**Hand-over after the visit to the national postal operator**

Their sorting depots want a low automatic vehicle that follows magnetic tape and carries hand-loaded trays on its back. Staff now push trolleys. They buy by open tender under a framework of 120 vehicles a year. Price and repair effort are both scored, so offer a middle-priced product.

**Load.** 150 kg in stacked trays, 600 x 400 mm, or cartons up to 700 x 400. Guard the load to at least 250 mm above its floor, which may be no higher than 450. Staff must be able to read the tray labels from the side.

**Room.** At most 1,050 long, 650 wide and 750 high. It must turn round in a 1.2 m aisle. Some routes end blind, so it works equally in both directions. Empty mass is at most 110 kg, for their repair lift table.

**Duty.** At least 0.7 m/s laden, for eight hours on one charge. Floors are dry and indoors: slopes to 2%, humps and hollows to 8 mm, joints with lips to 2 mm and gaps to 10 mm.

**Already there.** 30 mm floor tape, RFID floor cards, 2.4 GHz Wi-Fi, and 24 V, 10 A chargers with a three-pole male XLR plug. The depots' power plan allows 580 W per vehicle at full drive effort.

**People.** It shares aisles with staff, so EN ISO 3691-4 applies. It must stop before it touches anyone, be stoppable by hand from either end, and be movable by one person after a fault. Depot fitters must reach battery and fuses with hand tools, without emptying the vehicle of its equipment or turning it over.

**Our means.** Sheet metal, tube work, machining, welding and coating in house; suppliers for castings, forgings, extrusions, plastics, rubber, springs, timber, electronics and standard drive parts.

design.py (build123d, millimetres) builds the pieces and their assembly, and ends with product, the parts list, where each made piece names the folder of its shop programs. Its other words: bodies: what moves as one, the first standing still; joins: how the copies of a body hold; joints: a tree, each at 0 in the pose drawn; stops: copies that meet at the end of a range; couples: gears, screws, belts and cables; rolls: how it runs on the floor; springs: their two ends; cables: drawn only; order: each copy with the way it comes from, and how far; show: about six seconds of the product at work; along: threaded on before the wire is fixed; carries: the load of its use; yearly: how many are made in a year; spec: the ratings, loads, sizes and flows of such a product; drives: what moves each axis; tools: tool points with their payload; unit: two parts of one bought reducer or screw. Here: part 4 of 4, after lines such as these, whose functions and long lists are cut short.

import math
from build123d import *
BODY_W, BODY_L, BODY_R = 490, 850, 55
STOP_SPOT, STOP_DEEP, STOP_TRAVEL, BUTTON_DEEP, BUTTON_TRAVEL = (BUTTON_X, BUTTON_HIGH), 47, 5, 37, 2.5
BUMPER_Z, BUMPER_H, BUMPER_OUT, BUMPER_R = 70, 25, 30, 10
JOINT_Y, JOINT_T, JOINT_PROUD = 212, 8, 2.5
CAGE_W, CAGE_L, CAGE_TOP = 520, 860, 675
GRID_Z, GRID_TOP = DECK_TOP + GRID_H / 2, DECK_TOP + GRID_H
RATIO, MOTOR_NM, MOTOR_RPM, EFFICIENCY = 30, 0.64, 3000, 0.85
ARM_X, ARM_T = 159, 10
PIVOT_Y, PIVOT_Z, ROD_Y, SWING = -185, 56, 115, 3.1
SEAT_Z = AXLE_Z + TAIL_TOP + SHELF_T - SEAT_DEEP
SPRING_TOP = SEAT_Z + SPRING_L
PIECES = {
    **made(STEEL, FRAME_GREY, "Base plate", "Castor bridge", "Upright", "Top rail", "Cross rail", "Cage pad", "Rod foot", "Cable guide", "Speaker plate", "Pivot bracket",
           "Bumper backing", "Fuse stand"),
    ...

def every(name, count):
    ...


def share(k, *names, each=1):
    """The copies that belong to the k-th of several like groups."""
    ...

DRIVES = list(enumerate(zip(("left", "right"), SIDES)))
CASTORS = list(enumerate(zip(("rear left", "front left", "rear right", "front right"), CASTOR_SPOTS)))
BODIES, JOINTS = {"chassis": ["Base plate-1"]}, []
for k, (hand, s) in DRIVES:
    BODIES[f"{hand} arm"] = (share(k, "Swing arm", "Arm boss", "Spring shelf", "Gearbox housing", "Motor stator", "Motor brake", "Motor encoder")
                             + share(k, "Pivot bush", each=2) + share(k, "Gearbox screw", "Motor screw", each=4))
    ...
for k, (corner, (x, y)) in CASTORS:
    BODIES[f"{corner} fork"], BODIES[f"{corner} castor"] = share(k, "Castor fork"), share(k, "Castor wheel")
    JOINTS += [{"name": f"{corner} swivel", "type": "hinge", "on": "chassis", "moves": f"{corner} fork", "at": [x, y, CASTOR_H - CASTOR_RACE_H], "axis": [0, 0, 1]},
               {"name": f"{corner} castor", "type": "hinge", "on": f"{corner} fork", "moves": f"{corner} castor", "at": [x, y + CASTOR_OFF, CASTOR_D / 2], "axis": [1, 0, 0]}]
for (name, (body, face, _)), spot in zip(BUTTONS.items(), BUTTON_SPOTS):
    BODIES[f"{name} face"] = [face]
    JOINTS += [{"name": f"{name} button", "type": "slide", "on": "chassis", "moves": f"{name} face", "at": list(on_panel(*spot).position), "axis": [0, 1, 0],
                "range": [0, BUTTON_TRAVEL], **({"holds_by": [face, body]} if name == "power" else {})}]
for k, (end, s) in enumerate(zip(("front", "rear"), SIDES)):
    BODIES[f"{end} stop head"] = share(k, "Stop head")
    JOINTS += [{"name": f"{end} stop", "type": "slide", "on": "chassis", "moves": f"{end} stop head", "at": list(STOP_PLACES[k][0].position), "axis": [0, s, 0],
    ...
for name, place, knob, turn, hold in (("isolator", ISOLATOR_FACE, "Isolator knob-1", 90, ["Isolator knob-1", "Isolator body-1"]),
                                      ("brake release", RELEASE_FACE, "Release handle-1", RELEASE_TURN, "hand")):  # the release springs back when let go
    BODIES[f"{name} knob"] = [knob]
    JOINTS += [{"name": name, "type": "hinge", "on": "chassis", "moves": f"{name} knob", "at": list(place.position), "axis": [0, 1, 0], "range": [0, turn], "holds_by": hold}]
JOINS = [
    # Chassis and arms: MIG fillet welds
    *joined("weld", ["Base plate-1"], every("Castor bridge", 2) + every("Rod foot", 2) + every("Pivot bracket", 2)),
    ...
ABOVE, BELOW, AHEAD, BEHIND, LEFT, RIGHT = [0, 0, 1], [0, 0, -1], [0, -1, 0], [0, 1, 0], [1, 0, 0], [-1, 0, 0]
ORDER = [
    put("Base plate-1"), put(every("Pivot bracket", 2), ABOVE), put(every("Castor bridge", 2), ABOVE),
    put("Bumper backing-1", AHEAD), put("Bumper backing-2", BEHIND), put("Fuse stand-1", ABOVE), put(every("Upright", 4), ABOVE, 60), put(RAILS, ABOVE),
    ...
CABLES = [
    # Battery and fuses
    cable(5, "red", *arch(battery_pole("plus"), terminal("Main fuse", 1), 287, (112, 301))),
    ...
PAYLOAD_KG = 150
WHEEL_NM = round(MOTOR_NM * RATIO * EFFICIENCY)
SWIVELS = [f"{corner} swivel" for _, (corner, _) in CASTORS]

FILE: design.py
product = {
    "name": "Tape-guided carrier AGV with a tube cage",
    "yearly": 120,
    "pieces": PIECES,
    "bodies": BODIES,
    "joints": JOINTS,
    "joins": JOINS,
    "stops": [{"joint": f"{hand} suspension", "at": angle, "between": share(k, "Spring shelf", buffer)}
              for k, (hand, _) in DRIVES for angle, buffer in ((-SWING, "Droop buffer"), (SWING, "Bump buffer"))],
    "springs": [{"copy": f"Wheel spring-{k + 1}", "from": [f"{hand} arm", [s * ARM_X, ROD_Y, SEAT_Z]], "to": ["chassis", [s * ARM_X, ROD_Y, SPRING_TOP]]}
                for k, (hand, s) in DRIVES],
    "couples": [{"follows": f"{hand} rotor", "drive": f"{hand} wheel", "ratio": RATIO, "between": share(k, "Gearbox input", "Gearbox output"), "unit": True}
                for k, (hand, _) in DRIVES],
    "drives": [{"joint": f"{hand} wheel", "by": share(k, "Motor stator", "Motor rotor"), "rated": WHEEL_NM, "peak": 3 * WHEEL_NM,
                "speed": MOTOR_RPM * 6 / RATIO, "brake": True} for k, (hand, _) in DRIVES],
    "rolls": {"along": AHEAD, "wheels": [[f"{hand} wheel", f"Tyre-{k + 1}"] for k, (hand, _) in DRIVES]
              + [[f"{corner} castor", f"Castor wheel-{k + 1}"] for k, (corner, _) in CASTORS]},
    "tools": [{"on": "Cross bar-2", "at": [0, 0, GRID_TOP], "payload_kg": PAYLOAD_KG}],
    "carries": [{"on": every("Long bar", 2) + every("Cross bar", 3), "newtons": round(PAYLOAD_KG * 9.81)}],
    "cables": CABLES,
    "order": ORDER,
    "show": [{"move": {"start button": BUTTON_TRAVEL}, "seconds": 0.2}, {"move": {"start button": 0}, "light": True, "seconds": 0.2}, {"move": {"roll": 900}, "seconds": 2},
             {"move": {"left suspension": SWING, "right suspension": SWING}, "seconds": 0.4}, {"move": {"left suspension": 0, "right suspension": 0}, "seconds": 0.4},
             {"move": dict.fromkeys(SWIVELS, 180), "seconds": 0.7}, {"move": {"roll": 0}, "seconds": 2}, {"move": {"front stop": STOP_TRAVEL}, "seconds": 0.3}],
    "spec": {"grams": 97000, "volts": 24, "watts": 580, "run_hours": 8, "size": [BODY_L + 2 * BUMPER_OUT, BODY_W + 2 * (BUMPER_OUT + JOINT_PROUD), CAGE_TOP]},
}
